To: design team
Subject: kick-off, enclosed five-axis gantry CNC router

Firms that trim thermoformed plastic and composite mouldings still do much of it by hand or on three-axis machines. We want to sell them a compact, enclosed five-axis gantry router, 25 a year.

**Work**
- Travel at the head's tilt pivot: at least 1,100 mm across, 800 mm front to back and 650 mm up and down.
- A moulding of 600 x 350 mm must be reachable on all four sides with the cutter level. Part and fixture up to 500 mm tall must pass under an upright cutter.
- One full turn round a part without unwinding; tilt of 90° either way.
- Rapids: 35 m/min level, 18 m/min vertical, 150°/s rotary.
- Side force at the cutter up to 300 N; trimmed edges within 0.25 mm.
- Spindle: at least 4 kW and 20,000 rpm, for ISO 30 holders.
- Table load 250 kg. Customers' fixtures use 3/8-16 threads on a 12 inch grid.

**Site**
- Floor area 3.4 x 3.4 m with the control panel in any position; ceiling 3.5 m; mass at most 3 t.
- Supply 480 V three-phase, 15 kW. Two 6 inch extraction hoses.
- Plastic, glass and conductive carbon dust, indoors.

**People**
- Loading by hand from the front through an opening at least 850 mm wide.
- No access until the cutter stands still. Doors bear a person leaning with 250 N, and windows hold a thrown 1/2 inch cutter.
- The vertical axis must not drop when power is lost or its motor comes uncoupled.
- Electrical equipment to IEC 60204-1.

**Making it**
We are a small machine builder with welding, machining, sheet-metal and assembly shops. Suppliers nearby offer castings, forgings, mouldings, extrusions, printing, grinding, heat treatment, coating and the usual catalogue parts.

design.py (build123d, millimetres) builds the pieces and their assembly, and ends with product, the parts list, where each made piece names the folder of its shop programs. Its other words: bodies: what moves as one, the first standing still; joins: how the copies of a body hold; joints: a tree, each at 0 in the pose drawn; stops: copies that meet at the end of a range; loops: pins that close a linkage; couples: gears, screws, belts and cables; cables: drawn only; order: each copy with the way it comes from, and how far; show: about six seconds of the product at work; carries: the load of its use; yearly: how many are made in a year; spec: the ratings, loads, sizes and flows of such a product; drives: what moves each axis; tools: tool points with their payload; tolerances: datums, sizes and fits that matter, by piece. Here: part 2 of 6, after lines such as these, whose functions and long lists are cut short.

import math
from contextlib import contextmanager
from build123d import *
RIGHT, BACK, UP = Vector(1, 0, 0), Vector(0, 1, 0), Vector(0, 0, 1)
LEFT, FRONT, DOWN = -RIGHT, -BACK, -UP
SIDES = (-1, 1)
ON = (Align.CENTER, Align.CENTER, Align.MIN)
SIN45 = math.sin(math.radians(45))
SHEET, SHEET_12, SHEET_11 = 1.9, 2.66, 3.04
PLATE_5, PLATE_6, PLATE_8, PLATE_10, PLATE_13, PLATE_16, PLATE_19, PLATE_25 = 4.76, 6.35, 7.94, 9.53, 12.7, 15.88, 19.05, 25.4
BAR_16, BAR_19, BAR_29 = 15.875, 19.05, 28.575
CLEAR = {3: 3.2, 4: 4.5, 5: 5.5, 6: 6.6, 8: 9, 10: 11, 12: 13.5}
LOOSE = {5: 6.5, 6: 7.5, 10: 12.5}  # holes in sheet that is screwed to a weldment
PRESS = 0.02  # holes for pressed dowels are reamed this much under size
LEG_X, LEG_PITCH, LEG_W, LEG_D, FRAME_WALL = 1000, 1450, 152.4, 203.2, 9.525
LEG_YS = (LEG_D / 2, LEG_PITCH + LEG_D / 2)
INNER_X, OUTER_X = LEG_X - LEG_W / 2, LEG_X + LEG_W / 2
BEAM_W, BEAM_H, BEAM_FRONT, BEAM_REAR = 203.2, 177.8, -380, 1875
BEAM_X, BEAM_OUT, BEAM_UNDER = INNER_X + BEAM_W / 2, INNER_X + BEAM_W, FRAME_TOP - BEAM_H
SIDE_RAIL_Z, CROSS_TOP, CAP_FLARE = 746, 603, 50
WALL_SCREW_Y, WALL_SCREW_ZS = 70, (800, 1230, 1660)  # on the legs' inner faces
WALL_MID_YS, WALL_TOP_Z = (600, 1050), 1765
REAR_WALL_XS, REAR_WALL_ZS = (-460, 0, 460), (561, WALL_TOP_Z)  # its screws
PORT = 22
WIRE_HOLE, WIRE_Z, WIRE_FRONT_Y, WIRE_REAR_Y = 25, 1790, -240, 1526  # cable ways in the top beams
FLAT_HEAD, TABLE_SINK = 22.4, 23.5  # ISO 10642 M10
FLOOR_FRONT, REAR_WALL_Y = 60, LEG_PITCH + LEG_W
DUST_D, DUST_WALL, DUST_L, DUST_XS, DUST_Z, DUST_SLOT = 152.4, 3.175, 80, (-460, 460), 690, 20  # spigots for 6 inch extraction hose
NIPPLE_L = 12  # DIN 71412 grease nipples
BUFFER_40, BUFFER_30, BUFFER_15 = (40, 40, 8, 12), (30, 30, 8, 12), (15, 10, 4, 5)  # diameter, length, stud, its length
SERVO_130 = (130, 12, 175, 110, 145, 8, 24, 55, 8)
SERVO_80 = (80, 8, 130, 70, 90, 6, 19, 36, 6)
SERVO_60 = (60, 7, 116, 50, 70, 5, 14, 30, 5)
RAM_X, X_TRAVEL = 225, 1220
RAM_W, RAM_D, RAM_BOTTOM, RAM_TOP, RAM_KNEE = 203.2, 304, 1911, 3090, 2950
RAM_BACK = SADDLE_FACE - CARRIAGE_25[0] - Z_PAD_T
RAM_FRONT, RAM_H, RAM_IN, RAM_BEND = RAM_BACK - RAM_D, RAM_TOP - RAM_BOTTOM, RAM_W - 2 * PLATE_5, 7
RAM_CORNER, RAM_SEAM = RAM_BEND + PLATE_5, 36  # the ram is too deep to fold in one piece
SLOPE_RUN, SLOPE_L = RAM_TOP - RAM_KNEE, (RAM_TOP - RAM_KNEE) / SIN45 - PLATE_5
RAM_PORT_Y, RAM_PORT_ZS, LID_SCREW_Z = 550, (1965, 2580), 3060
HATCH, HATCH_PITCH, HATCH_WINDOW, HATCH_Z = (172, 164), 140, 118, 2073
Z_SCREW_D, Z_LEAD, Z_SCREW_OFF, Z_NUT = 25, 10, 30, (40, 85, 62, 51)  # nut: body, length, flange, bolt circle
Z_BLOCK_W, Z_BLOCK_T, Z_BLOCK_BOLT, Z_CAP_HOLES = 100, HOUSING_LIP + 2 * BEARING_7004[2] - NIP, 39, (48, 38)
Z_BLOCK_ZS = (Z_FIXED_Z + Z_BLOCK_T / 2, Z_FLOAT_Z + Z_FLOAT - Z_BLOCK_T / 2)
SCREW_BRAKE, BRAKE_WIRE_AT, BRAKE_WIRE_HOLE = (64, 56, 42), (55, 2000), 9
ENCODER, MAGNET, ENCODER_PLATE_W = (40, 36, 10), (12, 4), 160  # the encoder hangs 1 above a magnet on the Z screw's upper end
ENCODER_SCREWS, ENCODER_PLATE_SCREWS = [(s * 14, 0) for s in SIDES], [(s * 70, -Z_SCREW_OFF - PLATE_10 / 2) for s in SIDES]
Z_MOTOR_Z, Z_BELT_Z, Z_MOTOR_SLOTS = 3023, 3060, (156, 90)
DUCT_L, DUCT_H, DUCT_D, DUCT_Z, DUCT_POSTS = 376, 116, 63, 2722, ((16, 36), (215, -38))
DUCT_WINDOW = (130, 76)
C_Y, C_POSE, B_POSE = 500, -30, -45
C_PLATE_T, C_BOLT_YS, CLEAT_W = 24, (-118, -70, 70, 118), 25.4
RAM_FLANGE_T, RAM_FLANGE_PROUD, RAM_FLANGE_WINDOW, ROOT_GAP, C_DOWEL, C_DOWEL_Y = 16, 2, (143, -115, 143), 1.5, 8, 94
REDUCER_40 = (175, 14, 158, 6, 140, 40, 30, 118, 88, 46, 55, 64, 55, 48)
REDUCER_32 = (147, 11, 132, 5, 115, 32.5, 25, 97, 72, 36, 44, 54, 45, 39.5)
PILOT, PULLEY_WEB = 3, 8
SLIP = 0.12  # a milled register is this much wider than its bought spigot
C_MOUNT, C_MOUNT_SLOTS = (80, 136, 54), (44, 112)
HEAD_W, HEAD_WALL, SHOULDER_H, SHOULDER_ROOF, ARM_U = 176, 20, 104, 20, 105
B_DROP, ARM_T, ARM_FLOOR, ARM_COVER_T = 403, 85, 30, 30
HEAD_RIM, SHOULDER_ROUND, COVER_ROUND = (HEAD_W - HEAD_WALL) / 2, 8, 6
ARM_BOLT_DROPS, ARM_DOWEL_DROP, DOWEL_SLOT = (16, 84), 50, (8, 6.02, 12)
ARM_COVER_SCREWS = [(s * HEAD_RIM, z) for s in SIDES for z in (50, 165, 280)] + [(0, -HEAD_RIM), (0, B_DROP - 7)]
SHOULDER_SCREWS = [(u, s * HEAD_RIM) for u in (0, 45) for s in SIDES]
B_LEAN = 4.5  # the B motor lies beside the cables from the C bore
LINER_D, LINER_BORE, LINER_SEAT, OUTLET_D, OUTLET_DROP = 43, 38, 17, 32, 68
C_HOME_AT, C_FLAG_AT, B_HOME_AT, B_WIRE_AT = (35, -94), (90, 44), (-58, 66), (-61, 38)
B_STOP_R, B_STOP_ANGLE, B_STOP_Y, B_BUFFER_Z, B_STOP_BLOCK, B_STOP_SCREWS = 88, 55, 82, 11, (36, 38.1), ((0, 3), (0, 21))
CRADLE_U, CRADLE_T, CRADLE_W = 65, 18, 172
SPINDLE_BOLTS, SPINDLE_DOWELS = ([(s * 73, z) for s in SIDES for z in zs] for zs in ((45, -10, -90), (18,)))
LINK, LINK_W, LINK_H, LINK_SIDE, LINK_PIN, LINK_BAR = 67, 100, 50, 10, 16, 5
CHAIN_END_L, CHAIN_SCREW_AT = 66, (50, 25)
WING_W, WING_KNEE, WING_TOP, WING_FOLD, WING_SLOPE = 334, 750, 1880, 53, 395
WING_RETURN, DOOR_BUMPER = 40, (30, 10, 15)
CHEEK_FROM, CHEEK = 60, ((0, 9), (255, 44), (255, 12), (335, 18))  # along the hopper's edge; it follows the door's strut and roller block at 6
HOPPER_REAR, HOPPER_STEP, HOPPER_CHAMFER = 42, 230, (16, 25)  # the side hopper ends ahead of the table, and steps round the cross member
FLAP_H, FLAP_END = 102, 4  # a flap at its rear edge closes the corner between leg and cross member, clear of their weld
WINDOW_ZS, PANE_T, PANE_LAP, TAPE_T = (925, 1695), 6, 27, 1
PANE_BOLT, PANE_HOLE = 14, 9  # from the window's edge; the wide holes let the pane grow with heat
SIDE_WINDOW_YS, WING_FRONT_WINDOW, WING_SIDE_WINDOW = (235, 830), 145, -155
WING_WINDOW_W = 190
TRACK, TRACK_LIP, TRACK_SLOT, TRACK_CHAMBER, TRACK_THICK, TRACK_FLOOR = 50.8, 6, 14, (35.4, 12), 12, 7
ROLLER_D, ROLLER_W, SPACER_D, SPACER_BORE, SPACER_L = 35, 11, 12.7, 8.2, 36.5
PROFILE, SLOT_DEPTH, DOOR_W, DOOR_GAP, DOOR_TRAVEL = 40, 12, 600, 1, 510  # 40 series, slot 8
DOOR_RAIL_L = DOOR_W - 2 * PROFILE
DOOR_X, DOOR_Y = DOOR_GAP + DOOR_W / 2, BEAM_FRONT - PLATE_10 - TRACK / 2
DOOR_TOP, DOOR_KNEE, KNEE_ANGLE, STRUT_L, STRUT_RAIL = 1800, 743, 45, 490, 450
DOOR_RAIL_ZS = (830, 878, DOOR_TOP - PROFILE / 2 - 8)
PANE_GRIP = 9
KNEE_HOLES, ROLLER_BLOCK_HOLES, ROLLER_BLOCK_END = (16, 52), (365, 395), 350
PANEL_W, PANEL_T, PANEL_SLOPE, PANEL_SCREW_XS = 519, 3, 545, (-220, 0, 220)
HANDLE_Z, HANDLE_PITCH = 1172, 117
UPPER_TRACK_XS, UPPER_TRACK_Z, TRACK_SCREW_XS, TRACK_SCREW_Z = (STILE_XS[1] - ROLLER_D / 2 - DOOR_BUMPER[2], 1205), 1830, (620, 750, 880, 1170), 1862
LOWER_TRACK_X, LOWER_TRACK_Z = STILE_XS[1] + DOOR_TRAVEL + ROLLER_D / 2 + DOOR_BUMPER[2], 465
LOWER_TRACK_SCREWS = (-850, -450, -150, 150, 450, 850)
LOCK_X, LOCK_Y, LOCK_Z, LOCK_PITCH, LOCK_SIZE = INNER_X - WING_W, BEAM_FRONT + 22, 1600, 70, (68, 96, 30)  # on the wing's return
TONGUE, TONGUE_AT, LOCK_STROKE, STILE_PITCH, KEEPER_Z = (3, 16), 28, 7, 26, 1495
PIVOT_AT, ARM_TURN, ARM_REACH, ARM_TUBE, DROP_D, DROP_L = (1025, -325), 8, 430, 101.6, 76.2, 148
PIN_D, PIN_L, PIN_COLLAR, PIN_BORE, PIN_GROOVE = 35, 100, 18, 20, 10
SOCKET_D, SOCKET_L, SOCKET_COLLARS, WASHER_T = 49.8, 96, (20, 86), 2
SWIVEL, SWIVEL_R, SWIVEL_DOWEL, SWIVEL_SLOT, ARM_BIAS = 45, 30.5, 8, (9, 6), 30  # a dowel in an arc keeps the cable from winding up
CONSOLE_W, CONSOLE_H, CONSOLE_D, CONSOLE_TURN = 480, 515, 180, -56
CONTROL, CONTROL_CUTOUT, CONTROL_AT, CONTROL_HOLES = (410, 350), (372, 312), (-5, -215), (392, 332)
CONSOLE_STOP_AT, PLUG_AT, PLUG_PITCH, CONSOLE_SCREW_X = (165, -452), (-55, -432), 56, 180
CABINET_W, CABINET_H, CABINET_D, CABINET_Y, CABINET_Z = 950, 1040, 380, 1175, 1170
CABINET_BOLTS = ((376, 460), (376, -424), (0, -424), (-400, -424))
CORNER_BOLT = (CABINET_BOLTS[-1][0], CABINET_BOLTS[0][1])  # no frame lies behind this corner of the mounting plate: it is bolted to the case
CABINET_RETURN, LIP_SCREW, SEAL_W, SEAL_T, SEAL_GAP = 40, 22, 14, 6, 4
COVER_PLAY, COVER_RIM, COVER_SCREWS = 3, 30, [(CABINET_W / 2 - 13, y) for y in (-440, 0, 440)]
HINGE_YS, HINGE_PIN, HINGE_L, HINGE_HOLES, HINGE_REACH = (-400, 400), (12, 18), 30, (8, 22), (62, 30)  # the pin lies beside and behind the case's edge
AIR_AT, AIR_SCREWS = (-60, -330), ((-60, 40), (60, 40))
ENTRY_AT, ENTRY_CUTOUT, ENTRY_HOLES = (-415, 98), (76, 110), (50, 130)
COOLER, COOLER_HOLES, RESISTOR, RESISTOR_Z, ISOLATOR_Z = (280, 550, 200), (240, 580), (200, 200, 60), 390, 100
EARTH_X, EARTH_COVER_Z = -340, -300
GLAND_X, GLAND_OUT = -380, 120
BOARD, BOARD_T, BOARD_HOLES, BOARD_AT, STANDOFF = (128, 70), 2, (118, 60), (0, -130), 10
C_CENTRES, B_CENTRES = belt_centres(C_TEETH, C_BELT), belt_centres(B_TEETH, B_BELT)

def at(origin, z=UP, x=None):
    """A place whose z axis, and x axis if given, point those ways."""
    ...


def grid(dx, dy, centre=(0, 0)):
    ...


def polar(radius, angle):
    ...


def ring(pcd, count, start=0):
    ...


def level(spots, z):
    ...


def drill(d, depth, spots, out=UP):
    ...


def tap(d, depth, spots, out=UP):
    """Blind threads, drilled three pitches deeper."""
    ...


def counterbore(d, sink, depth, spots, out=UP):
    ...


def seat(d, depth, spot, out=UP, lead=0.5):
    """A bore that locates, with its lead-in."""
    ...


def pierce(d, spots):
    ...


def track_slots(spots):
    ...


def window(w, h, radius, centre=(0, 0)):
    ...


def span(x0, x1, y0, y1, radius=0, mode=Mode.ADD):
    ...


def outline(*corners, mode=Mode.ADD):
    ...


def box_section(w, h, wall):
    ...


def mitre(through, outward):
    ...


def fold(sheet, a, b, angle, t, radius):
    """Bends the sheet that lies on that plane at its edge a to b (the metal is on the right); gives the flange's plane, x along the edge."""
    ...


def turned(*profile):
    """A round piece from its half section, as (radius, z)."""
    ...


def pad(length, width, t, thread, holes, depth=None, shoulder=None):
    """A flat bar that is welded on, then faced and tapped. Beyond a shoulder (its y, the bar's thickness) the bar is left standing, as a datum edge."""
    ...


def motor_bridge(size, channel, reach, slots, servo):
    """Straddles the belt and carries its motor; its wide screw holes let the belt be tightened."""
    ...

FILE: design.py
def make_ram_side():
    with BuildPart() as side:
        with BuildSketch():
            outline((RAM_SEAM, 0), (RAM_D, 0), (RAM_D, RAM_H), (SLOPE_RUN, RAM_H), (RAM_SEAM, RAM_KNEE - RAM_BOTTOM + RAM_SEAM))
            pierce(PORT, [(RAM_PORT_Y - RAM_FRONT, z - RAM_BOTTOM) for z in RAM_PORT_ZS])
            pierce(LOOSE[5], [(RAM_PORT_Y - RAM_FRONT, LID_SCREW_Z - RAM_BOTTOM)])
        extrude(amount=PLATE_5)
    return side.part


def make_ram_back():
    with BuildPart() as back:
        with BuildSketch():
            span(-RAM_IN / 2, RAM_IN / 2, 0, RAM_H)
            window(90, 2 * (RAM_TOP - Z_MOTOR_Z), 8, (0, RAM_H))  # the Z belt passes here
            pierce(10, [(s * Z_BLOCK_BOLT, z - RAM_BOTTOM) for s in SIDES for z in Z_BLOCK_ZS])
            pierce(BRAKE_WIRE_HOLE, [(BRAKE_WIRE_AT[0], BRAKE_WIRE_AT[1] - RAM_BOTTOM)])
        extrude(amount=PLATE_10)
        tap(4, 9, [(x, RAM_H, PLATE_10 / 2) for x, _ in ENCODER_PLATE_SCREWS], BACK)
    return back.part


def make_ram_slope():
    with BuildPart() as slope:
        with BuildSketch():
            span(-RAM_IN / 2, RAM_IN / 2 - 0.8, -SLOPE_L / 2, SLOPE_L / 2)  # a root gap on one side
            window(HATCH_WINDOW, HATCH_WINDOW, 12)
            pierce(5, grid(HATCH_PITCH, HATCH_PITCH))
        extrude(amount=-PLATE_5)
    return slope.part


def make_hatch():
    with BuildPart() as hatch:
        with BuildSketch():
            RectangleRounded(*HATCH, 8)
            pierce(CLEAR[5], grid(HATCH_PITCH, HATCH_PITCH))
        extrude(amount=SHEET)
    return hatch.part


def make_ram_lid():
    """Origin: on its top, over its screws."""
    half, front, rear = RAM_IN / 2 - RAM_CORNER, RAM_FRONT + SLOPE_RUN + 5 - RAM_PORT_Y, RAM_BACK - PLATE_10 - 1 - RAM_PORT_Y
    with BuildPart() as lid:
        top = Plane.XY.offset(-PLATE_5)
        with BuildSketch(top):
            span(0, half, front, rear)
        extrude(amount=PLATE_5)
        with BuildSketch(fold(top, (half, rear), (half, front), -90, PLATE_5, RAM_BEND)):
            span(0, rear - front, 0, 34)
            pierce(5, [(rear, RAM_TOP - LID_SCREW_Z - RAM_CORNER)])
        extrude(amount=PLATE_5)
        mirror(about=Plane.YZ)
    return lid.part


CLEAT_X = (RAM_IN - CLEAT_W) / 2
C_BOLTS, C_DOWELS = [(s * CLEAT_X, y) for s in SIDES for y in C_BOLT_YS], [(s * CLEAT_X, s * C_DOWEL_Y) for s in SIDES]


def make_ram_flange():
    """Welded into the ram's foot, and faced square to the Z rails for the C plate. Origin: on the C axis, in that face"""
    half, (width, front, rear) = RAM_IN / 2, RAM_FLANGE_WINDOW
    with BuildPart() as flange:
        with BuildSketch():
            for gap, start, corner in ((0, RAM_SEAM + ROOT_GAP, 0), (ROOT_GAP, PLATE_5 + ROOT_GAP, RAM_BEND)):  # narrower within the folded front
                span(gap - half, half - gap, RAM_FRONT + start - C_Y, RAM_BACK - PLATE_10 - C_Y, corner)
            span(-width / 2, width / 2, front, rear, 6, Mode.SUBTRACT)
            pierce(8, C_BOLTS)
            pierce(C_DOWEL + PRESS, C_DOWELS)
        extrude(amount=RAM_FLANGE_T)
    return flange.part


def make_motor_cleat():
    """Welded inside the ram's top, for the Z motor plate"""
    return pad(Z_MOTOR_SLOTS[1] + 40, CLEAT_W, PLATE_19, 8, [(s * Z_MOTOR_SLOTS[1] / 2, 0) for s in SIDES])


def make_z_motor_plate():
    with BuildPart() as plate:
        with BuildSketch():
            RectangleRounded(RAM_IN - 1, 136, 5)
            pierce(SERVO_130[3] + 0.4, [(0, 0)])
            pierce(8, ring(SERVO_130[4], 4, 45))
            with Locations(*grid(2 * CLEAT_X, Z_MOTOR_SLOTS[1])):
                SlotOverall(15, CLEAR[8], rotation=90, mode=Mode.SUBTRACT)
        extrude(amount=PLATE_8)
    return plate.part


def make_encoder_plate():
    """Lies on the upper edge of the ram's back, and holds the encoder over the Z screw. Origin: on the screw's axis, in its underside"""
    with BuildPart() as plate:
        with BuildSketch():
            span(-ENCODER_PLATE_W / 2, ENCODER_PLATE_W / 2, -Z_SCREW_OFF - PLATE_10, ENCODER[1] / 2 + 3, 2)
            pierce(CLEAR[4], ENCODER_SCREWS + ENCODER_PLATE_SCREWS)
        extrude(amount=PLATE_5)
    return plate.part


DUCT_LEFT = RAM_X - RAM_W / 2


def make_duct_back():
    """Origin: the middle of its left edge."""
    with BuildPart() as back:
        with BuildSketch():
            span(0, DUCT_L, -DUCT_H / 2, DUCT_H / 2, 3)
            window(*DUCT_WINDOW, 12, (RAM_W / 2, 0))
            pierce(6, DUCT_POSTS)
            end = Z_CHAIN.moving.position
            pierce(6, [(end.X - DUCT_LEFT + s * CHAIN_SCREW_AT[1], end.Z + CHAIN_SCREW_AT[0] - DUCT_Z) for s in SIDES])
        extrude(amount=PLATE_8)
    return back.part


def make_duct_cover():
    """A folded box, open below where the Z chain enters."""
    t, edge = SHEET, SHEET + 2
    x0, x1, y1, mouth = edge, DUCT_L - edge, DUCT_H / 2 - edge, Z_CHAIN.moving.position.X - DUCT_LEFT - LINK_W / 2 - 4
    with BuildPart() as cover:
        face = Plane.XY.offset(DUCT_D - t)
        with BuildSketch(face):
            span(x0, x1, -y1, y1)
            pierce(CLEAR[6], DUCT_POSTS)
        extrude(amount=t)
        for a, b in (((x0 + 2, y1), (x1 - 2, y1)), ((x1, y1 - 2), (x1, 2 - y1)), ((mouth, -y1), (x0 + 2, -y1)), ((x0, 2 - y1), (x0, y1 - 2))):
            with BuildSketch(fold(face, a, b, -90, t, 2)):
                span(0, math.dist(a, b), 0, DUCT_D - edge - 0.5)
            extrude(amount=t)
    return cover.part


def sleeve(outer, bore, length):
    with BuildPart() as tube:
        with BuildSketch():
            Circle(outer / 2)
            pierce(bore, [(0, 0)])
        extrude(amount=length)
    return tube.part


def make_duct_post():
    return sleeve(SPACER_D, CLEAR[6], DUCT_D - SHEET)


# ---------------------------------------------------------------- head


def make_c_plate():
    """Closes the ram's foot and seats the C reducer. Origin: on the C axis, in its lower face."""
    with BuildPart() as plate:
        with BuildSketch():
            span(-RAM_W / 2, RAM_W / 2, RAM_FRONT - C_Y, RAM_BACK - C_Y, RAM_CORNER)
        extrude(amount=C_PLATE_T)
        seat(REDUCER_40[4] + SLIP, C_PLATE_T, (0, 0, 0), DOWN)
        tap(6, 13, level(ring(REDUCER_40[2], 12, 15), 0), DOWN)
        counterbore(8, 9, C_PLATE_T, level(C_BOLTS, 0), DOWN)
        drill(C_DOWEL - PRESS, C_PLATE_T, level(C_DOWELS, C_PLATE_T))
        drill(8, C_PLATE_T, level(grid(*C_MOUNT_SLOTS[::-1], (0, C_CENTRES)), C_PLATE_T))
        drill(8, C_PLATE_T, [(*C_HOME_AT, C_PLATE_T)])  # M8 x 1
    return plate.part


def make_c_motor_mount():
    return motor_bridge(C_MOUNT, 88, C_MOUNT[0], C_MOUNT_SLOTS, SERVO_80)


def head_plan(length, width):
    """Round about the origin, and straight along x."""
    Circle(width / 2)
    span(0, length, -width / 2, width / 2)


def make_head_shoulder():
    """Hangs on the C output and houses the B motor. Origin: on the C axis, in its top."""
    with BuildPart() as shoulder:
        with BuildSketch():
            head_plan(ARM_U, HEAD_W)
        extrude(amount=-SHOULDER_H)
        fillet(shoulder.edges().group_by(Axis.Z)[-1].filter_by(lambda e: e.center().X < ARM_U - 1), SHOULDER_ROUND)
        with BuildSketch(Plane.XY.offset(-SHOULDER_H)):
            head_plan(ARM_U, HEAD_W - 2 * HEAD_WALL)
        extrude(amount=SHOULDER_H - SHOULDER_ROOF, mode=Mode.SUBTRACT)
        seat(REDUCER_40[7] + SLIP, PILOT, (0, 0, 0))
        seat(LINER_D, LINER_SEAT - PILOT, (0, 0, -PILOT))
        drill(LINER_BORE + 2, SHOULDER_ROOF, [(0, 0, 0)])
        drill(10 - PRESS, 14, [(*C_FLAG_AT, 0)])
        drill(CLEAR[6], SHOULDER_ROOF, level(ring(REDUCER_40[8], 12), 0))
        tap(5, 10, level(SHOULDER_SCREWS, -SHOULDER_H), DOWN)
        tap(8, 17, [(ARM_U, s * HEAD_RIM, -z) for s in SIDES for z in ARM_BOLT_DROPS], RIGHT)
        drill(6 - PRESS, 14, [(ARM_U, s * HEAD_RIM, -ARM_DOWEL_DROP) for s in SIDES], RIGHT)
        drill(OUTLET_D, HEAD_WALL + 6, [(-HEAD_W / 2, 0, -OUTLET_DROP)], LEFT)
    return shoulder.part


def make_shoulder_cover():
    """Closes the shoulder from below and blends it into the arm."""
    t, blend = 4, 46
    with BuildPart() as cover:
        with BuildSketch():
            head_plan(ARM_U - 0.5, HEAD_W)
            pierce(CLEAR[5] + 0.3, SHOULDER_SCREWS)
        extrude(amount=-t)
        with BuildSketch(Plane.XZ):
            span(ARM_U - blend - t, ARM_U - 0.5, -t - blend, -t)
            pierce(2 * blend, [(ARM_U - blend - t, -t - blend)])
        extrude(amount=HEAD_W / 2, both=True)
        with BuildSketch(Plane.XZ):
            span(ARM_U - blend / 2 - t, ARM_U, -t - blend, 0)
            pierce(2 * (blend + t), [(ARM_U - blend - t, -t - blend)])
        extrude(amount=HEAD_W / 2 - t, both=True, mode=Mode.SUBTRACT)
    return cover.part


def arm_plan(width, top, corner):
    """Round about the B axis, and straight up along y."""
    Circle(width / 2)
    span(-width / 2, width / 2, 0, top / 2)
    span(-width / 2, width / 2, 0, top, corner)


B_MOTOR = Rot(0, 0, 90 - B_LEAN) * Pos(B_CENTRES, 0, ARM_FLOOR)  # in the arm's coordinates
B_PLATE_SLOTS = ((-62, 0), (-62, 70), (0, 70))


def make_head_arm():
    """Origin: on the B axis, in the face toward the spindle; z points outward, y up."""
    with BuildPart() as arm:
        with BuildSketch():
            arm_plan(HEAD_W, B_DROP, 8)
        extrude(amount=ARM_T)
        with BuildSketch(Plane.XY.offset(ARM_T)):
            arm_plan(HEAD_W - 2 * HEAD_WALL + 2, B_DROP - 14, 12)
        extrude(amount=ARM_FLOOR - ARM_T, mode=Mode.SUBTRACT)
        with BuildSketch(Plane(B_MOTOR)):
            span(-SERVO_60[0] / 2 - 4, SERVO_60[0] / 2 + 4, -SERVO_60[0] / 2 - 2, SERVO_60[0] / 2 + 19, 8.5)  # the motor and its plug pass here
        extrude(amount=-ARM_FLOOR, mode=Mode.SUBTRACT)
        seat(REDUCER_32[4] + SLIP, ARM_FLOOR, (0, 0, 0), DOWN)
        tap(5, 11, level(ring(REDUCER_32[2], 12, 15), 0), DOWN)
        tap(8, 17, [(x, B_STOP_Y + y, 0) for x, y in B_STOP_SCREWS], DOWN)
        drill(8, ARM_FLOOR, [(*B_HOME_AT, 0)], DOWN)  # M8 x 1
        drill(9, ARM_FLOOR, [(B_WIRE_AT[0], B_DROP - B_WIRE_AT[1], 0)], DOWN)
        drill(DOWEL_SLOT[1], 14, [(-HEAD_RIM, B_DROP - ARM_DOWEL_DROP, 0)], DOWN)  # one dowel in a reamed hole, the other in a slot
        with BuildSketch(), Locations((HEAD_RIM, B_DROP - ARM_DOWEL_DROP)):
            SlotOverall(*DOWEL_SLOT[:2])
        extrude(amount=DOWEL_SLOT[2], mode=Mode.SUBTRACT)
        counterbore(8, 9, ARM_T, [(s * HEAD_RIM, B_DROP - z, ARM_T) for s in SIDES for z in ARM_BOLT_DROPS])
        tap(5, 11, level(ARM_COVER_SCREWS, ARM_T))
        drill(6, ARM_FLOOR, [(B_MOTOR * Pos(x, y, 0)).position for x, y in B_PLATE_SLOTS])
    return arm.part


def make_arm_cover():
    with BuildPart() as cover:
        with BuildSketch():
            arm_plan(HEAD_W, B_DROP, 8)
        extrude(amount=ARM_COVER_T)
        fillet(cover.edges().group_by(Axis.Z)[-1], COVER_ROUND)
        with BuildSketch():
            arm_plan(HEAD_W - 2 * HEAD_WALL + 2, B_DROP - 14, 12)
        extrude(amount=ARM_COVER_T - 5, mode=Mode.SUBTRACT)
        counterbore(5, 14, ARM_COVER_T, level(ARM_COVER_SCREWS, ARM_COVER_T))
    return cover.part


def make_b_motor_plate():
    with BuildPart() as plate:
        with BuildSketch():
            span(-76, 36, -36, 82, 8)
            pierce(SERVO_60[3] + 0.3, [(0, 0)])
            pierce(5, ring(SERVO_60[4], 4, 45))
            with Locations(*B_PLATE_SLOTS):
                SlotOverall(11, CLEAR[6], mode=Mode.SUBTRACT)
        extrude(amount=PLATE_5)
    return plate.part


B_STOP_PINS = [polar(B_STOP_R, -90 + s * B_STOP_ANGLE) for s in SIDES]


def make_spindle_saddle():
    """Origin: on the B axis, in the face that carries the spindle."""
    with BuildPart() as saddle:
        with BuildSketch():
            span(-CRADLE_W / 2, CRADLE_W / 2, -106, 61, 14)
        extrude(amount=CRADLE_T)
        seat(REDUCER_32[7], PILOT, (0, 0, CRADLE_T))
        drill(REDUCER_32[10] + 4, CRADLE_T, [(0, 0, CRADLE_T)])
        counterbore(5, 6, CRADLE_T, level(ring(REDUCER_32[8], 12), 0), DOWN)
        drill(8, CRADLE_T, level(SPINDLE_BOLTS, CRADLE_T))
        drill(12 - PRESS, CRADLE_T, level(B_STOP_PINS, CRADLE_T))  # stop pins; one is the home switch's flag too
        drill(6 - PRESS, CRADLE_T, level(SPINDLE_DOWELS, CRADLE_T))
    return saddle.part


def make_b_stop_block():
    """The stop pins press its two buffers end on. Origin: on the arm's face, under the buffers' axis"""
    (length, width), edge = B_STOP_BLOCK, BUFFER_15[0] / 2
    with BuildPart() as block:
        with BuildSketch():
            span(-length / 2, length / 2, -edge, width - edge)
        extrude(amount=BAR_19)
        counterbore(8, 9, BAR_19, level(B_STOP_SCREWS, BAR_19))
        for s in SIDES:
            tap(4, 6, [(s * length / 2, 0, B_BUFFER_Z)], RIGHT * s)
    return block.part


LINER_L = 119


def make_cable_liner():
    """Keeps the cables off the C reducer's spinning bore"""
    r, b = LINER_D / 2 + 0.04, LINER_BORE / 2
    return turned((b, 1), (b + 1, 0), (r - 0.5, 0), (r, 0.5), (r, LINER_L - 0.5), (r - 0.5, LINER_L), (b + 1, LINER_L), (b, LINER_L - 1))


# ---------------------------------------------------------------- enclosure

WINDOW_Z, WINDOW_H = sum(WINDOW_ZS) / 2, WINDOW_ZS[1] - WINDOW_ZS[0]
WALL_FOOT = CROSS_TOP + 4
SIDE_WALL_SCREWS = ([(y, z) for y in (LEG_YS[0] + WALL_SCREW_Y, LEG_YS[1] - WALL_SCREW_Y) for z in WALL_SCREW_ZS]
                    + [(y, z) for y in WALL_MID_YS for z in (SIDE_RAIL_Z, WALL_TOP_Z)])
SIDE_WINDOW_W, SIDE_WINDOW_Y = SIDE_WINDOW_YS[1] - SIDE_WINDOW_YS[0], sum(SIDE_WINDOW_YS) / 2


def pane_bolts(width):
    """From the middle of a window: three down each side, and on a wide one two more."""
    sides = [(s * (width / 2 + PANE_BOLT), k * (WINDOW_H / 2 - PANE_BOLT)) for s in SIDES for k in (-1, 0, 1)]
    return sides + [(0, s * (WINDOW_H / 2 + PANE_BOLT)) for s in SIDES if width > WING_WINDOW_W]


def make_side_wall():
    front, rear, top, step = LEG_YS[0] + 48, REAR_WALL_Y - 2, WALL_TOP_Z + 22 - WALL_FOOT, BEAM_UNDER - 10 - WALL_FOOT
    with BuildPart() as wall:
        with BuildSketch() as blank:
            outline((front, 0), (rear, 0), (rear, step), (LEG_PITCH - 10, step), (LEG_PITCH - 10, top), (front, top))
            fillet(blank.vertices(), 4)
            window(SIDE_WINDOW_W, WINDOW_H, 10, (SIDE_WINDOW_Y, WINDOW_Z - WALL_FOOT))
            pierce(CLEAR[6], [(SIDE_WINDOW_Y + y, WINDOW_Z - WALL_FOOT + z) for y, z in pane_bolts(SIDE_WINDOW_W)])
            pierce(LOOSE[6], [(y, z - WALL_FOOT) for y, z in SIDE_WALL_SCREWS])
        extrude(amount=SHEET)
    return wall.part


REAR_WALL_FOOT, REAR_WALL_TOP = REAR_WALL_ZS[0] - 13, REAR_WALL_ZS[1] + 13


def make_rear_wall():
    edge = SHEET + 2
    half, height, screw = INNER_X - edge, REAR_WALL_TOP - REAR_WALL_FOOT, LEG_YS[1] + WALL_SCREW_Y - REAR_WALL_Y - edge
    with BuildPart() as wall:
        face = Plane((0, 0, 0), x_dir=LEFT, z_dir=BACK)
        with BuildSketch(face):
            span(0, half, 0, height)
            pierce(LOOSE[6], [(x, z - REAR_WALL_FOOT) for x in REAR_WALL_XS for z in REAR_WALL_ZS])
            for k in range(-2, 3):  # chips pass this grille, a hand doesn't
                x = k * (DUST_SLOT + 5)
                window(DUST_SLOT, 2 * math.floor(math.sqrt((DUST_D / 2 - 4) ** 2 - (abs(x) + DUST_SLOT / 2) ** 2)), 5, (DUST_XS[1] + x, DUST_Z - REAR_WALL_FOOT))
        extrude(amount=SHEET)
        with BuildSketch(fold(face, (half, height), (half, 0), 90, SHEET, 2)):
            span(0, height, 0, screw + 14)
            pierce(LOOSE[6], [(REAR_WALL_TOP - z, screw) for z in WALL_SCREW_ZS])
        extrude(amount=SHEET)
        mirror(about=Plane.YZ)
    return wall.part


def make_dust_spigot():
    return sleeve(DUST_D, DUST_D - 2 * DUST_WALL, DUST_L)


def make_wing_right():
    """One side of the door bay, with two windows and a hopper below. Origin: its outer front corner, at the knee."""
    t, edge, gap = SHEET, SHEET + 2, 6
    height, deep, taper = WING_TOP - WING_KNEE, -BEAM_FRONT - edge, WING_SLOPE * math.sin(math.radians(WING_FOLD))
    with BuildPart() as wing:
        front = Plane((0, 0, 0), x_dir=LEFT, z_dir=BACK)
        with BuildSketch(front):
            span(edge, WING_W - edge, 0, height)
            window(WING_WINDOW_W, WINDOW_H, 10, (WING_FRONT_WINDOW, WINDOW_Z - WING_KNEE))
            track_slots([(INNER_X - x, TRACK_SCREW_Z - WING_KNEE) for x in TRACK_SCREW_XS[:3]])
            pierce(CLEAR[6], [(WING_FRONT_WINDOW + x, WINDOW_Z - WING_KNEE + z) for x, z in pane_bolts(WING_WINDOW_W)])
        extrude(amount=t)
        with BuildSketch(fold(front, (WING_W - edge, height), (WING_W - edge, gap), 90, t, 2)):
            span(0, height - gap, 0, WING_RETURN - edge)
            pierce(LOOSE[5], [(WING_TOP - LOCK_Z + s * LOCK_PITCH / 2, LOCK_Y - BEAM_FRONT - edge) for s in SIDES])
        extrude(amount=t)
        hopper = fold(front, (WING_W - edge, 0), (edge + gap, 0), WING_FOLD, t, 2)
        with BuildSketch(hopper):
            outline((0, 0), (WING_W - 2 * edge - gap, 0), (WING_W - 2 * edge - gap, 6), (WING_W - 2 * edge - taper, WING_SLOPE), (0, WING_SLOPE))
        extrude(amount=t)
        with BuildSketch(fold(hopper, (0, CHEEK_FROM), (0, WING_SLOPE), -90, t, 2)):
            outline((0, 0), *CHEEK, (WING_SLOPE - CHEEK_FROM, 0))
        extrude(amount=t)
        side = fold(front, (edge, gap), (edge, height), 90, t, 2)
        with BuildSketch(side):
            span(-gap, height - gap, 0, deep + 54)
            pierce(CLEAR[6], [(WINDOW_Z - WING_KNEE - gap + z, deep + WING_SIDE_WINDOW + y) for y, z in pane_bolts(WING_WINDOW_W)])
            window(WINDOW_H, WING_WINDOW_W, 10, (WINDOW_Z - WING_KNEE - gap, deep + WING_SIDE_WINDOW))
            pierce(LOOSE[6], [(z - WING_KNEE - gap, deep + LEG_YS[0] - WALL_SCREW_Y) for z in WALL_SCREW_ZS])
            pierce(WIRE_HOLE + 8, [(WIRE_Z - WING_KNEE - gap, deep + WIRE_FRONT_Y)])
        extrude(amount=t)
        side_hopper, rear, notch = fold(side, (-gap, gap), (-gap, deep + HOPPER_REAR), WING_FOLD, t, 2), deep + HOPPER_REAR - gap, deep - 2 * gap
        with BuildSketch(side_hopper):
            outline((0, 0), (rear, 0), (rear, HOPPER_STEP), (notch + HOPPER_CHAMFER[0], HOPPER_STEP), (notch, HOPPER_STEP + HOPPER_CHAMFER[1]),
                    (notch, WING_SLOPE), (taper - gap, WING_SLOPE), (0, 6))
        extrude(amount=t)
        rake, rise = math.tan(math.radians(WING_FOLD)), FLAP_H - FLAP_END
        head, foot = gap + FLAP_END / rake, HOPPER_STEP - FLAP_END * rake
        with BuildSketch(fold(side_hopper, (rear, foot), (rear, head), -90, t, 2)):
            outline((0, 0), (0, FLAP_END), (rise * rake, FLAP_H), (foot - head - rise / rake, FLAP_H), (foot - head, FLAP_END), (foot - head, 0))
        extrude(amount=t)
    return wing.part


def make_wing_left():
    with BuildPart() as wing:
        add(make_wing_right())
        mirror(about=Plane.YZ, mode=Mode.REPLACE)
    return wing.part


def pane(width, height, holes=()):
    with BuildPart() as sheet:
        with BuildSketch():
            RectangleRounded(width, height, 5)
            if holes:
                pierce(PANE_HOLE, holes)
        extrude(amount=PANE_T)
    return sheet.part


def make_side_pane():
    return pane(SIDE_WINDOW_W + 2 * PANE_LAP, WINDOW_H + 2 * PANE_LAP, pane_bolts(SIDE_WINDOW_W))


def make_wing_pane():
    return pane(WING_WINDOW_W + 2 * PANE_LAP, WINDOW_H + 2 * PANE_LAP, pane_bolts(WING_WINDOW_W))


DOOR_LIGHT = (DOOR_RAIL_L, DOOR_RAIL_ZS[2] - DOOR_RAIL_ZS[1] - PROFILE)


def make_door_pane():
    return pane(*[size + 2 * PANE_GRIP for size in DOOR_LIGHT])


# One side of the door profile, and half the door track
PROFILE_SIDE = [(-18, -20), (-4.1, -20), (-4.1, -16), (-10, -16), (-10, -13.5), (-4.5, -8), (4.5, -8), (10, -13.5), (10, -16), (4.1, -16), (4.1, -20), (18, -20), (19.4, -19.4)]
DOOR_PROFILE = [p for c, s in ((1, 0), (0, 1), (-1, 0), (0, -1)) for p in [(x * c - y * s, x * s + y * c) for x, y in PROFILE_SIDE]]
TRACK_HALF = [(TRACK / 2 - TRACK_THICK, TRACK - TRACK_FLOOR), (TRACK / 2 - TRACK_THICK, TRACK_LIP + TRACK_CHAMBER[1]), (TRACK_CHAMBER[0] / 2, TRACK_LIP + TRACK_CHAMBER[1]),
              (TRACK_CHAMBER[0] / 2, TRACK_LIP), (TRACK_SLOT / 2, TRACK_LIP), (TRACK_SLOT / 2, 0), (TRACK / 2 - 2, 0), (TRACK / 2, 2), (TRACK / 2, TRACK - 2), (TRACK / 2 - 2, TRACK)]
TRACK_PROFILE = TRACK_HALF + [(-y, z) for y, z in TRACK_HALF[::-1]]
TRACK_CAP_HOLES = [(s * (TRACK - TRACK_THICK) / 2, 38) for s in SIDES]
KNEE_SLANT = math.tan(math.radians(KNEE_ANGLE / 2))


def rail_joints(heights):
    """Each rail is drawn up by a screw that is sunk to the floor of the slot; the bar serves either door."""
    for s in SIDES:
        counterbore(8, SLOT_DEPTH, PROFILE / 2, [(s * PROFILE / 2, 0, z) for z in heights], RIGHT * s)


def stile(outer):
    """Origin: on its axis, at the knee."""
    with BuildPart() as bar:
        with BuildSketch(Plane.XY.offset(-PROFILE)):
            outline(*DOOR_PROFILE)
        extrude(amount=DOOR_TOP - DOOR_KNEE + PROFILE)
        mitre((0, 0, 0), (0, KNEE_SLANT, -1))
        rail_joints([z - DOOR_KNEE for z in DOOR_RAIL_ZS])
        drill(8, PROFILE, [(PROFILE / 2, 0, z) for z in KNEE_HOLES], RIGHT)
        if outer:
            drill(6, PROFILE, [(PROFILE / 2, 0, LOCK_Z - DOOR_KNEE + s * STILE_PITCH / 2) for s in SIDES], RIGHT)
            tap(8, 16, [(0, 0, DOOR_TOP - DOOR_KNEE)])
        else:
            drill(6, PROFILE, [(0, PROFILE / 2, z - DOOR_KNEE + s * pitch / 2) for z, pitch in ((HANDLE_Z, HANDLE_PITCH), (KEEPER_Z, STILE_PITCH)) for s in SIDES], BACK)
    return bar.part


def make_inner_stile():
    return stile(False)


def make_outer_stile():
    return stile(True)


def make_door_strut():
    with BuildPart() as bar:
        with BuildSketch(Plane.XY.offset(-STRUT_L)):
            outline(*DOOR_PROFILE)
        extrude(amount=STRUT_L + PROFILE)
        mitre((0, 0, 0), (0, KNEE_SLANT, 1))
        rail_joints([-STRUT_RAIL])
        drill(8, PROFILE, [(PROFILE / 2, 0, -z) for z in KNEE_HOLES], RIGHT)
        drill(6, PROFILE, [(0, PROFILE / 2, -z) for z in ROLLER_BLOCK_HOLES], BACK)
    return bar.part


def door_rail(screws=()):
    with BuildPart() as bar:
        with BuildSketch(Plane.YZ):
            outline(*DOOR_PROFILE)
        extrude(amount=DOOR_RAIL_L / 2, both=True)
        for s in SIDES:
            tap(8, 20, [(s * DOOR_RAIL_L / 2, 0, 0)], RIGHT * s)
        if screws:
            drill(6, PROFILE, [(x, -PROFILE / 2, 0) for x in screws], FRONT)
    return bar.part


def make_glazing_bar():
    return door_rail()


def make_panel_bar():
    return door_rail(PANEL_SCREW_XS)


def down_strut(y, length):
    """A point of the door's sloping part, seen from the side."""
    return tuple(Vector(y, -length).rotate(Axis.Z, KNEE_ANGLE))[:2]


KNEE_SCREWS = [(0, z) for z in KNEE_HOLES] + [down_strut(0, z) for z in KNEE_HOLES]


def make_knee_strap():
    """Lies on the sides of stile and strut, behind the panel, and carries the door's weight across their mitre edge on. Origin: the knee"""
    half, length = PROFILE / 2 - 2, KNEE_HOLES[1] + 12
    with BuildPart() as strap:
        with BuildSketch() as blank:
            outline((-half, length), (half, length), (half, half * KNEE_SLANT), down_strut(half, length), down_strut(-half, length), (-half, -half * KNEE_SLANT))
            fillet(blank.vertices(), 4)
            pierce(CLEAR[8], KNEE_SCREWS)
        extrude(amount=PLATE_5)
    return strap.part


PANEL_BEND = 3


def make_door_panel():
    """Origin: the outer corner of the knee."""
    knee, lost = DOOR_KNEE - PROFILE / 2 * KNEE_SLANT, PANEL_BEND * KNEE_SLANT
    with BuildPart() as panel:
        upper = Plane((0, 0, lost), x_dir=RIGHT, z_dir=FRONT)
        with BuildSketch(upper):
            span(-PANEL_W / 2, PANEL_W / 2, 0, DOOR_RAIL_ZS[1] - PROFILE / 2 + 2 - knee - lost)
            pierce(LOOSE[6], [(x, DOOR_RAIL_ZS[0] - knee - lost) for x in PANEL_SCREW_XS])
        extrude(amount=PANEL_T)
        with BuildSketch(fold(upper, (PANEL_W / 2, 0), (-PANEL_W / 2, 0), -KNEE_ANGLE, PANEL_T, PANEL_BEND)):
            span(0, PANEL_W, 0, PANEL_SLOPE)
            pierce(LOOSE[6], [(PANEL_W / 2 + x, STRUT_RAIL + PROFILE / 2 * KNEE_SLANT - lost) for x in PANEL_SCREW_XS])
        extrude(amount=PANEL_T)
    return panel.part


STRUT = Pos(0, DOOR_Y, DOOR_KNEE) * Rot(KNEE_ANGLE, 0, 0)  # the sloping part of a door
ROLLER_SEAT = Vector(0, TRACK_LIP + 0.5 - TRACK - SPACER_L, LOWER_TRACK_Z - (TRACK_CHAMBER[0] - ROLLER_D) / 2)
ROLLER_BLOCK, ROLLER_FACE = (38.1, 31.75), Plane(STRUT).to_local_coords(ROLLER_SEAT)

def make_roller_block():
    """On a strut's back, in the strut's coordinates; its mitre stands upright for a lower roller"""
    face, out = ROLLER_FACE, Vector(0, SIN45, -SIN45)
    with BuildPart() as block:
        with BuildSketch(Plane.XY.offset(-ROLLER_BLOCK_END)):
            span(-ROLLER_BLOCK[0] / 2, ROLLER_BLOCK[0] / 2, PROFILE / 2, PROFILE / 2 + ROLLER_BLOCK[1])
        extrude(amount=ROLLER_BLOCK_END - STRUT_L)
        mitre(face, out)
        tap(8, 14.5, [face], out)
        counterbore(6, 18, ROLLER_BLOCK[1], [(0, PROFILE / 2 + ROLLER_BLOCK[1], -z) for z in ROLLER_BLOCK_HOLES], BACK)
    return block.part


def make_roller_spacer():
    return sleeve(SPACER_D, SPACER_BORE, SPACER_L)


def door_track(x0, x1, screws):
    """Along x, with its slot on z = 0."""
    with BuildPart() as track:
        with BuildSketch(Plane.YZ.offset(x0)):
            outline(*TRACK_PROFILE)
        extrude(amount=x1 - x0)
        for x, out in ((x0, LEFT), (x1, RIGHT)):
            tap(5, 10, [(x, y, z) for y, z in TRACK_CAP_HOLES], out)
        drill(*screws)
    return track.part


def upper_track(side):
    middle, half = sum(UPPER_TRACK_XS) / 2, (UPPER_TRACK_XS[1] - UPPER_TRACK_XS[0]) / 2
    return door_track(-half, half, (6, TRACK_THICK, [(side * (x - middle), TRACK / 2, TRACK_SCREW_Z - UPPER_TRACK_Z) for x in TRACK_SCREW_XS], BACK))


def make_upper_track_left():
    return upper_track(-1)


def make_upper_track_right():
    return upper_track(1)


def make_lower_track():
    return door_track(-LOWER_TRACK_X, LOWER_TRACK_X, (LOOSE[6], TRACK_FLOOR, [(x, 0, TRACK) for x in LOWER_TRACK_SCREWS], UP))


TRACK_CAP_T, BUMPER_AT = 8, (0, TRACK_LIP + TRACK_CHAMBER[1] / 2)


def make_track_cap():
    with BuildPart() as cap:
        with BuildSketch():
            span(-TRACK / 2, TRACK / 2, 0, TRACK, 3)
            pierce(CLEAR[5], TRACK_CAP_HOLES)
            pierce(4, [BUMPER_AT])
        extrude(amount=TRACK_CAP_T)
    return cap.part


def make_door_keeper():
    """Behind each inner stile; its flared finger laps the other door, so that the shut doors can't be twisted apart"""
    edge, half, finger = PROFILE / 2 - 2, STILE_PITCH / 2 + 11, 22
    top = half + 4 + finger
    with BuildPart() as keeper:
        with BuildSketch():
            span(-14, edge, -half, top)
            pierce(CLEAR[6], [(0, s * STILE_PITCH / 2) for s in SIDES])
        extrude(amount=SHEET_11)
        with BuildSketch(fold(Plane.XY, (edge, top), (edge, top - finger), 10, SHEET_11, 3)):
            span(0, finger, 0, finger)
        extrude(amount=SHEET_11)
    return keeper.part


# ---------------------------------------------------------------- console and cabinet

PIN_R = PIN_D / 2 - 0.04
PIN_OUTSIDE = [(DROP_D / 2 - 1, PIN_COLLAR), (DROP_D / 2, PIN_COLLAR - 1), (DROP_D / 2, 1), (DROP_D / 2 - 1, 0), (PIN_R, 0), (PIN_R, 2 - PIN_L), (PIN_R - 1, 1 - PIN_L),
               (15, 1 - PIN_L), (15, -PIN_L - 11), (14, -PIN_L - 12)]  # the end is threaded M30 x 1.5
PIN_GROOVES = ((PIN_R - 1.5, -PIN_GROOVE + 4.5, 9), (13.9, 1 - PIN_L, 3.15))  # radius, upper edge, width: for the clamp screw, and the thread's relief


def make_swivel_pin():
    with BuildPart() as pin:
        with BuildSketch(Plane.XZ):
            outline(*PIN_OUTSIDE, (PIN_BORE / 2, -PIN_L - 12), (PIN_BORE / 2, PIN_COLLAR))
            for radius, top, width in PIN_GROOVES:
                span(radius, PIN_D, top - width, top, mode=Mode.SUBTRACT)
        revolve(axis=Axis.Z)
        drill(SWIVEL_DOWEL - PRESS, PIN_COLLAR, [(-SWIVEL_R, 0, PIN_COLLAR)])
    return pin.part


def socket_outside(collar):
    return [(DROP_D / 2 - 1, 0), (DROP_D / 2, -1), (DROP_D / 2, -collar), (SOCKET_D / 2, -collar), (SOCKET_D / 2, 1 - SOCKET_L), (SOCKET_D / 2 - 1, -SOCKET_L)]


def socket(collar):
    with BuildPart() as bush:
        with BuildSketch(Plane.XZ):
            outline(*socket_outside(collar), (PIN_D / 2, -SOCKET_L), (PIN_D / 2, -1), (PIN_D / 2 + 1, 0))
        revolve(axis=Axis.Z)
        drill(8, DROP_D / 2, [(DROP_D / 2, 0, WASHER_T - PIN_GROOVE)], RIGHT)
        arc = SWIVEL - math.degrees((SWIVEL_SLOT[0] - SWIVEL_DOWEL) / 2 / SWIVEL_R)
        with BuildSketch():
            with BuildLine(mode=Mode.PRIVATE) as middle:
                CenterArc((0, 0), SWIVEL_R, 180 - arc, 2 * arc)
            SlotArc(middle.edge(), SWIVEL_SLOT[0])
        extrude(amount=-SWIVEL_SLOT[1], mode=Mode.SUBTRACT)
    return bush.part


def make_arm_socket():
    return socket(SOCKET_COLLARS[0])


def make_console_socket():
    return socket(SOCKET_COLLARS[1])


ARM_WALL, ARM_TAIL, ARM_NOSE = PLATE_6, 58, 55


def make_console_arm():
    """Origin: on the pivot, in its underside; it reaches toward -y."""
    with BuildPart() as arm:
        with BuildSketch(Plane.XZ.offset(-ARM_TAIL)):
            with Locations((0, ARM_TUBE / 2)):
                box_section(ARM_TUBE, ARM_TUBE, ARM_WALL)
        extrude(amount=ARM_TAIL + ARM_REACH + ARM_NOSE)
        mitre((0, ARM_TAIL, 0), (0, 1, 1))
        drill(2 * PIN_BORE, ARM_WALL, [(0, 0, 0), (0, -ARM_REACH, 0)], DOWN)  # well clear of the cables
    return arm.part


def arm_cap(height):
    with BuildPart() as cap:
        with BuildSketch():
            RectangleRounded(ARM_TUBE - 2, height - 2, 14)
        extrude(amount=SHEET_11)
    return cap.part


def make_arm_nose_cap():
    return arm_cap(ARM_TUBE)


def make_arm_tail_cap():
    return arm_cap(ARM_TUBE / SIN45)


def make_drop_tube():
    return sleeve(DROP_D, DROP_D - 2 * PLATE_6, DROP_L)


def case_end(width, depth, screws=()):
    """The top or bottom of a case, with a lip for the cover. Origin: the middle of its outer face; the lip is at +y."""
    t, edge = PLATE_5, RAM_CORNER
    half, rear = width / 2 - SHEET, depth / 2 - edge
    with BuildPart() as end:
        plate = Plane.XY.offset(-t)
        with BuildSketch(plate) as blank:
            span(-half, half, SHEET - depth / 2, rear)
            fillet(blank.vertices().group_by(Axis.Y)[0], 3)
        extrude(amount=t)
        with BuildSketch(fold(plate, (-half, rear), (half, rear), -90, t, RAM_BEND)):
            span(0, 2 * half, 0, LIP_SCREW + 10 - edge)
            if screws:
                pierce(5, [(half + x, LIP_SCREW - edge) for x in screws])
        extrude(amount=t)
    return end.part


def case_cover(width, height, screws):
    with BuildPart() as cover:
        with BuildSketch():
            RectangleRounded(width, height, 4)
            pierce(LOOSE[5], [(x, s * (height / 2 - LIP_SCREW)) for x in screws for s in SIDES])
        extrude(amount=SHEET)
    return cover.part


def case_shell(width, height, depth, flange=0):
    """A face with both sides folded back, and a flange on each between the lips of top and bottom. Origin: the middle of the face; the sides run toward -z."""
    edge, lip = SHEET + 2, LIP_SCREW + 10.5
    with BuildPart() as shell:
        face = Plane.XY.offset(-SHEET)
        with BuildSketch(face):
            span(0, width / 2 - edge, -height / 2, height / 2)
        extrude(amount=SHEET)
        side = fold(face, (width / 2 - edge, height / 2), (width / 2 - edge, -height / 2), -90, SHEET, 2)
        with BuildSketch(side):
            span(0, height, 0, depth - edge - edge * bool(flange))
        extrude(amount=SHEET)
        if flange:
            with BuildSketch(fold(side, (lip, depth - 2 * edge), (height - lip, depth - 2 * edge), -90, SHEET, 2)):
                span(0, height - 2 * lip, 0, flange - edge)
            extrude(amount=SHEET)
        mirror(about=Plane.YZ)
    return shell.part


def on_face(spot):
    """From the console's top edge to the middle of its face."""
    return spot[0], spot[1] + CONSOLE_H / 2


def switch_hole(spot, out=UP):
    """IEC 60947-5-1, 22 mm, with its notch toward +y."""
    drill(22.5, SHEET, [spot], out)
    with Locations(at(spot, out, BACK)):
        Box(13, 3.2, SHEET, align=(Align.MIN, Align.CENTER, Align.MAX), mode=Mode.SUBTRACT)


PLUG_SEAT = Vector(CONSOLE_W / 2, PLUG_AT[1] + CONSOLE_H / 2, -CONSOLE_D / 2 - PLUG_AT[0])


def make_console_shell():
    with BuildPart() as shell:
        add(case_shell(CONSOLE_W, CONSOLE_H, CONSOLE_D))
        with BuildSketch():
            with Locations(on_face(CONTROL_AT)):
                RectangleRounded(*CONTROL_CUTOUT, 3)
        extrude(amount=-SHEET, mode=Mode.SUBTRACT)
        drill(CLEAR[5], SHEET, level(grid(*CONTROL_HOLES, on_face(CONTROL_AT)), 0))
        switch_hole((*on_face(CONSOLE_STOP_AT), 0))
        drill(PORT, SHEET, [PLUG_SEAT], RIGHT)
        drill(CLEAR[5], SHEET, [PLUG_SEAT + BACK * (s * PLUG_PITCH / 2) for s in SIDES], RIGHT)
    return shell.part


def make_console_top():
    with BuildPart() as top:
        add(make_console_bottom())
        drill(SOCKET_D + 0.4, PLATE_5, [(0, 0, 0)])
    return top.part


def make_console_bottom():
    return case_end(CONSOLE_W, CONSOLE_D, (-CONSOLE_SCREW_X, CONSOLE_SCREW_X))


def make_console_back():
    return case_cover(CONSOLE_W, CONSOLE_H, (-CONSOLE_SCREW_X, CONSOLE_SCREW_X))


# In the cabinet's shell and top x runs toward the machine's front, in its bottom toward the back
def make_cabinet_shell():
    middle = -CABINET_D / 2
    with BuildPart() as shell:
        add(case_shell(CABINET_W, CABINET_H, CABINET_D, CABINET_RETURN))
        drill(LOOSE[10], SHEET, [(-x, y, 0) for x, y in CABINET_BOLTS])
        drill(CLEAR[10], SHEET, [(-CORNER_BOLT[0], CORNER_BOLT[1], 0)])
        drill(CLEAR[5], SHEET, [(-CABINET_W / 2, y, middle + z) for z, y in grid(*COOLER_HOLES)], LEFT)
        drill(160, SHEET, [(-CABINET_W / 2, s * 150, middle) for s in SIDES], LEFT)  # the cooler's air
        drill(CLEAR[5], SHEET, [(CABINET_W / 2, RESISTOR_Z + s * (RESISTOR[1] / 2 + 8), middle) for s in SIDES], RIGHT)
        drill(PORT, SHEET, [(CABINET_W / 2, RESISTOR_Z, middle), (CABINET_W / 2, AIR_AT[1], middle - AIR_AT[0])], RIGHT)
        drill(CLEAR[5], SHEET, [(CABINET_W / 2, AIR_AT[1] + y, middle - AIR_AT[0] - x) for x, y in AIR_SCREWS], RIGHT)
        drill(CLEAR[5], SHEET, [(-CABINET_W / 2, y - z, HINGE_PIN[1] + HINGE_REACH[1] - CABINET_D) for y in HINGE_YS for z in HINGE_HOLES], LEFT)
        drill(CLEAR[5], SHEET, level(COVER_SCREWS, -CABINET_D), DOWN)
        switch_hole((CABINET_W / 2, -ISOLATOR_Z, middle - GLAND_OUT), RIGHT)
    return shell.part


def make_cabinet_top():
    centre = (-ENTRY_AT[0], ENTRY_AT[1] - CABINET_D / 2)
    with BuildPart() as top:
        add(case_end(CABINET_W, CABINET_D))
        with BuildSketch():
            with Locations(centre):
                RectangleRounded(*ENTRY_CUTOUT, 4)
        extrude(amount=-PLATE_5, mode=Mode.SUBTRACT)
        drill(5, PLATE_5, level(grid(*ENTRY_HOLES, centre), 0))
        drill(CLEAR[6], PLATE_5, [(-EARTH_X, centre[1], 0)])  # earth stud
    return top.part


def make_cabinet_bottom():
    with BuildPart() as bottom:
        add(case_end(CABINET_W, CABINET_D))
        drill(25.5, PLATE_5, [(GLAND_X, GLAND_OUT, 0)])  # M25 gland
    return bottom.part


def make_cabinet_cover():
    """The door: a pan that laps the case all round. Origin: the middle of the case's mouth; y points down."""
    x, y = (size / 2 + COVER_PLAY - 2 for size in (CABINET_W, CABINET_H))
    with BuildPart() as cover:
        face = Plane.XY.offset(SEAL_GAP)
        with BuildSketch(face):
            span(-x, x, -y, y)
            pierce(LOOSE[5], COVER_SCREWS + [(HINGE_REACH[0] - HINGE_PIN[0] - CABINET_W / 2, height - z) for height in HINGE_YS for z in HINGE_HOLES])
            pierce(CLEAR[6], [(EARTH_X, -EARTH_COVER_Z)])  # earth stud, near the hinges
        extrude(amount=SHEET)
        for a, b in (((2 - x, y), (x - 2, y)), ((x, y - 2), (x, 2 - y)), ((x - 2, -y), (2 - x, -y)), ((-x, 2 - y), (-x, y - 2))):
            with BuildSketch(fold(face, a, b, -90, SHEET, 2)):
                span(0, math.dist(a, b), 0, COVER_RIM - SHEET - 2)
            extrude(amount=SHEET)
    return cover.part


# Switchgear on the mounting plate: width, height, depth, and the places of its copies
SWITCHGEAR = {
    "Servo drive": ((60, 250, 190), [(-140 + 70 * k, 220) for k in range(6)]),
    "Spindle inverter": ((120, 250, 190), [(-240, 220)]),
    "DC bus supply": ((100, 250, 190), [(300, 220)]),
    "Circuit breaker": ((54, 90, 120), [(350, -130)]),
    "Auxiliary breaker": ((54, 90, 120), [(150, -340)]),
    "Earth terminal": ((40, 60, 50), [(EARTH_X, -250)]),
    "Line filter": ((60, 200, 130), [(270, -130)]),
    "Contactor": ((55, 90, 120), [(190, -130)]),
    "Power supply": ((60, 125, 150), [(110, -130)]),
    "Safety relay": ((45, 100, 150), [(-110, -130)]),
    "IO module": ((70, 100, 150), [(-190, -130)]),
}
EAR = 8  # a module's screws lie this far above and below its case


def make_mounting_plate():
    with BuildPart() as plate:
        with BuildSketch():
            RectangleRounded(CABINET_W - 2 * CABINET_RETURN - 10, CABINET_H - 76, 6)
            pierce(LOOSE[10], CABINET_BOLTS)
            pierce(CLEAR[10], [CORNER_BOLT])
            pierce(5, [(x, y + s * (size[1] / 2 + EAR)) for size, places in SWITCHGEAR.values() for x, y in places for s in SIDES])
            pierce(3, grid(*BOARD_HOLES, BOARD_AT))
        extrude(amount=PLATE_5)
    return plate.part


def make_brake_board():
    """Switches the three brakes and the two guard locks"""
    with BuildPart() as board:
        with BuildSketch():
            Rectangle(*BOARD)
            pierce(CLEAR[3], grid(*BOARD_HOLES))
        extrude(amount=BOARD_T)
    return board.part


# ---------------------------------------------------------------- bought parts

CAP_HEAD = {3: (5.5, 2.5), 4: (7, 3), 5: (8.5, 4), 6: (10, 5), 8: (13, 6), 10: (16, 8), 12: (18, 10)}  # ISO 4762: head, key
BUTTON_HEAD = {5: (9.5, 2.75, 3), 6: (10.5, 3.3, 4), 10: (17.5, 5.5, 6)}  # ISO 7380: head, height, key


def hex_socket(key, depth, z):
    with BuildSketch(Plane.XY.offset(z)) as socket_outline:
        RegularPolygon(key / 2, 6, major_radius=False)
    extrude(socket_outline.sketch, amount=-depth, mode=Mode.SUBTRACT)


def disc(d, z0, z1, centre=(0, 0), mode=Mode.ADD):
    with Locations((*centre, min(z0, z1))):
        Cylinder(d / 2, abs(z1 - z0), align=ON, mode=mode)


def slab(x0, x1, y0, y1, z0, z1, radius=0, mode=Mode.ADD):
    with BuildSketch(Plane.XY.offset(z0)) as plan:
        span(x0, x1, y0, y1, radius)
    extrude(plan.sketch, amount=z1 - z0, mode=mode)


def make_cap_screw(d, length):
    with BuildPart() as screw:
        disc(d, -length, 0)
        disc(CAP_HEAD[d][0], 0, d)
        hex_socket(CAP_HEAD[d][1], 0.55 * d, d)
    return screw.part


def make_button_screw(d, length):
    head, height, key = BUTTON_HEAD[d]
    with BuildPart() as screw:
        add(turned((0, -length), (d / 2, -length), (d / 2, 0), (head / 2, 0), (head / 2, 0.25 * height), (0.7 * key, height), (0, height)))
        hex_socket(key, 0.6 * height, height)
    return screw.part


def make_countersunk_screw(d, length):
    with BuildPart() as screw:
        add(turned((0, -length), (d / 2, -length), (d / 2, (d - FLAT_HEAD) / 2), (FLAT_HEAD / 2, 0), (0, 0)))
        hex_socket(6, 3.8, 0)
    return screw.part


def make_set_screw(d, length):
    with BuildPart() as screw:
        disc(d, -length, 0)
        hex_socket(d / 2, 0.4 * length, 0)
    return screw.part


def make_hex_nut(d, flats, height, collar=0):
    with BuildPart() as nut:
        with BuildSketch():
            RegularPolygon(flats / 2, 6, major_radius=False)
        extrude(amount=height)
        disc(0.94 * flats, 0, height + collar)
        disc(d, 0, height + collar, mode=Mode.SUBTRACT)
    return nut.part


def make_weld_nut():
    with BuildPart() as nut:
        slab(-14, 14, -6, 6, 0, 1.5, 3)
        disc(8, 0, 4)
        disc(5, 0, 4, mode=Mode.SUBTRACT)
    return nut.part


def make_dowel(d, length):
    return turned((0, 0), (0.4 * d, 0), (d / 2, 0.1 * d), (d / 2, length - 0.1 * d), (0.4 * d, length), (0, length))


LUG_HOLE = 6.4  # hole in the palm
LUG_B = 10  # palm width
LUG_T = 1.7  # palm thickness
LUG_L = 23  # length overall
LUG_TUBE = 5.5  # tube diameter
LUG_INNER = 3.8  # tube bore
LUG_BARREL = 8  # tube length for the crimp
LUG_END = Vector(LUG_L - LUG_B / 2, 0, LUG_TUBE / 2)


def make_ring_terminal():
    end = LUG_L - LUG_B / 2
    with BuildPart() as lug:
        with BuildSketch():
            Circle(LUG_B / 2)
            with Locations((LUG_B / 4, 0)):
                Rectangle(LUG_B / 2 + 0.2, LUG_B)
            Circle(LUG_HOLE / 2, mode=Mode.SUBTRACT)
        extrude(amount=LUG_T)
        with BuildSketch(Plane.YZ.offset(LUG_B / 2)):  # the flat palm opens into the tube
            with Locations((0, LUG_T / 2)):
                RectangleRounded(LUG_B, LUG_T, 0.2 * LUG_T)
        with BuildSketch(Plane.YZ.offset(end - LUG_BARREL)):
            with Locations((0, LUG_TUBE / 2)):
                RectangleRounded(LUG_TUBE, LUG_TUBE, LUG_TUBE / 2 - 0.02)  # as good as round
        loft()
        with BuildSketch(Plane.YZ.offset(end - LUG_BARREL)):
            with Locations((0, LUG_TUBE / 2)):
                Circle(LUG_TUBE / 2)
        extrude(amount=LUG_BARREL)
        with BuildSketch(Plane.YZ.offset(end)):
            with Locations((0, LUG_TUBE / 2)):
                Circle(LUG_INNER / 2)
        extrude(amount=-LUG_BARREL, mode=Mode.SUBTRACT)
        with Locations((end - LUG_BARREL + 1.3, 0, LUG_TUBE)):
            Cylinder(0.8, LUG_TUBE, mode=Mode.SUBTRACT)  # to see that the wire is home
    return lug.part


LOCK_NUTS = {20: (32, 9.6, 1), 25: (38, 10.5, 1.5), 30: (44, 10.9, 1.5), 45: (62, 12.3, 1.5)}  # GUK, by thread: diameter, height, pitch


def make_lock_nut(thread):
    outer, height, _ = LOCK_NUTS[thread]
    with BuildPart() as nut:
        with BuildSketch():
            Circle(outer / 2)
            pierce(thread, [(0, 0)])
            with PolarLocations(outer / 2, 4):
                Rectangle(4, 5, mode=Mode.SUBTRACT)
        extrude(amount=height)
    return nut.part


def make_buffer(d, length, stud, reach):
    return turned((0, -reach), (stud / 2, -reach), (stud / 2, 0), (d / 2, 0), (d / 2, length - d / 15), (d / 2 - d / 15, length), (0, length))


def grease_nipple(place):
    with Locations(place):
        Cylinder(3.5, 4, align=ON)
        Cylinder(2, NIPPLE_L, align=ON)
        with Locations((0, 0, NIPPLE_L - 4)):
            Cone(3.25, 2, 4, align=ON)
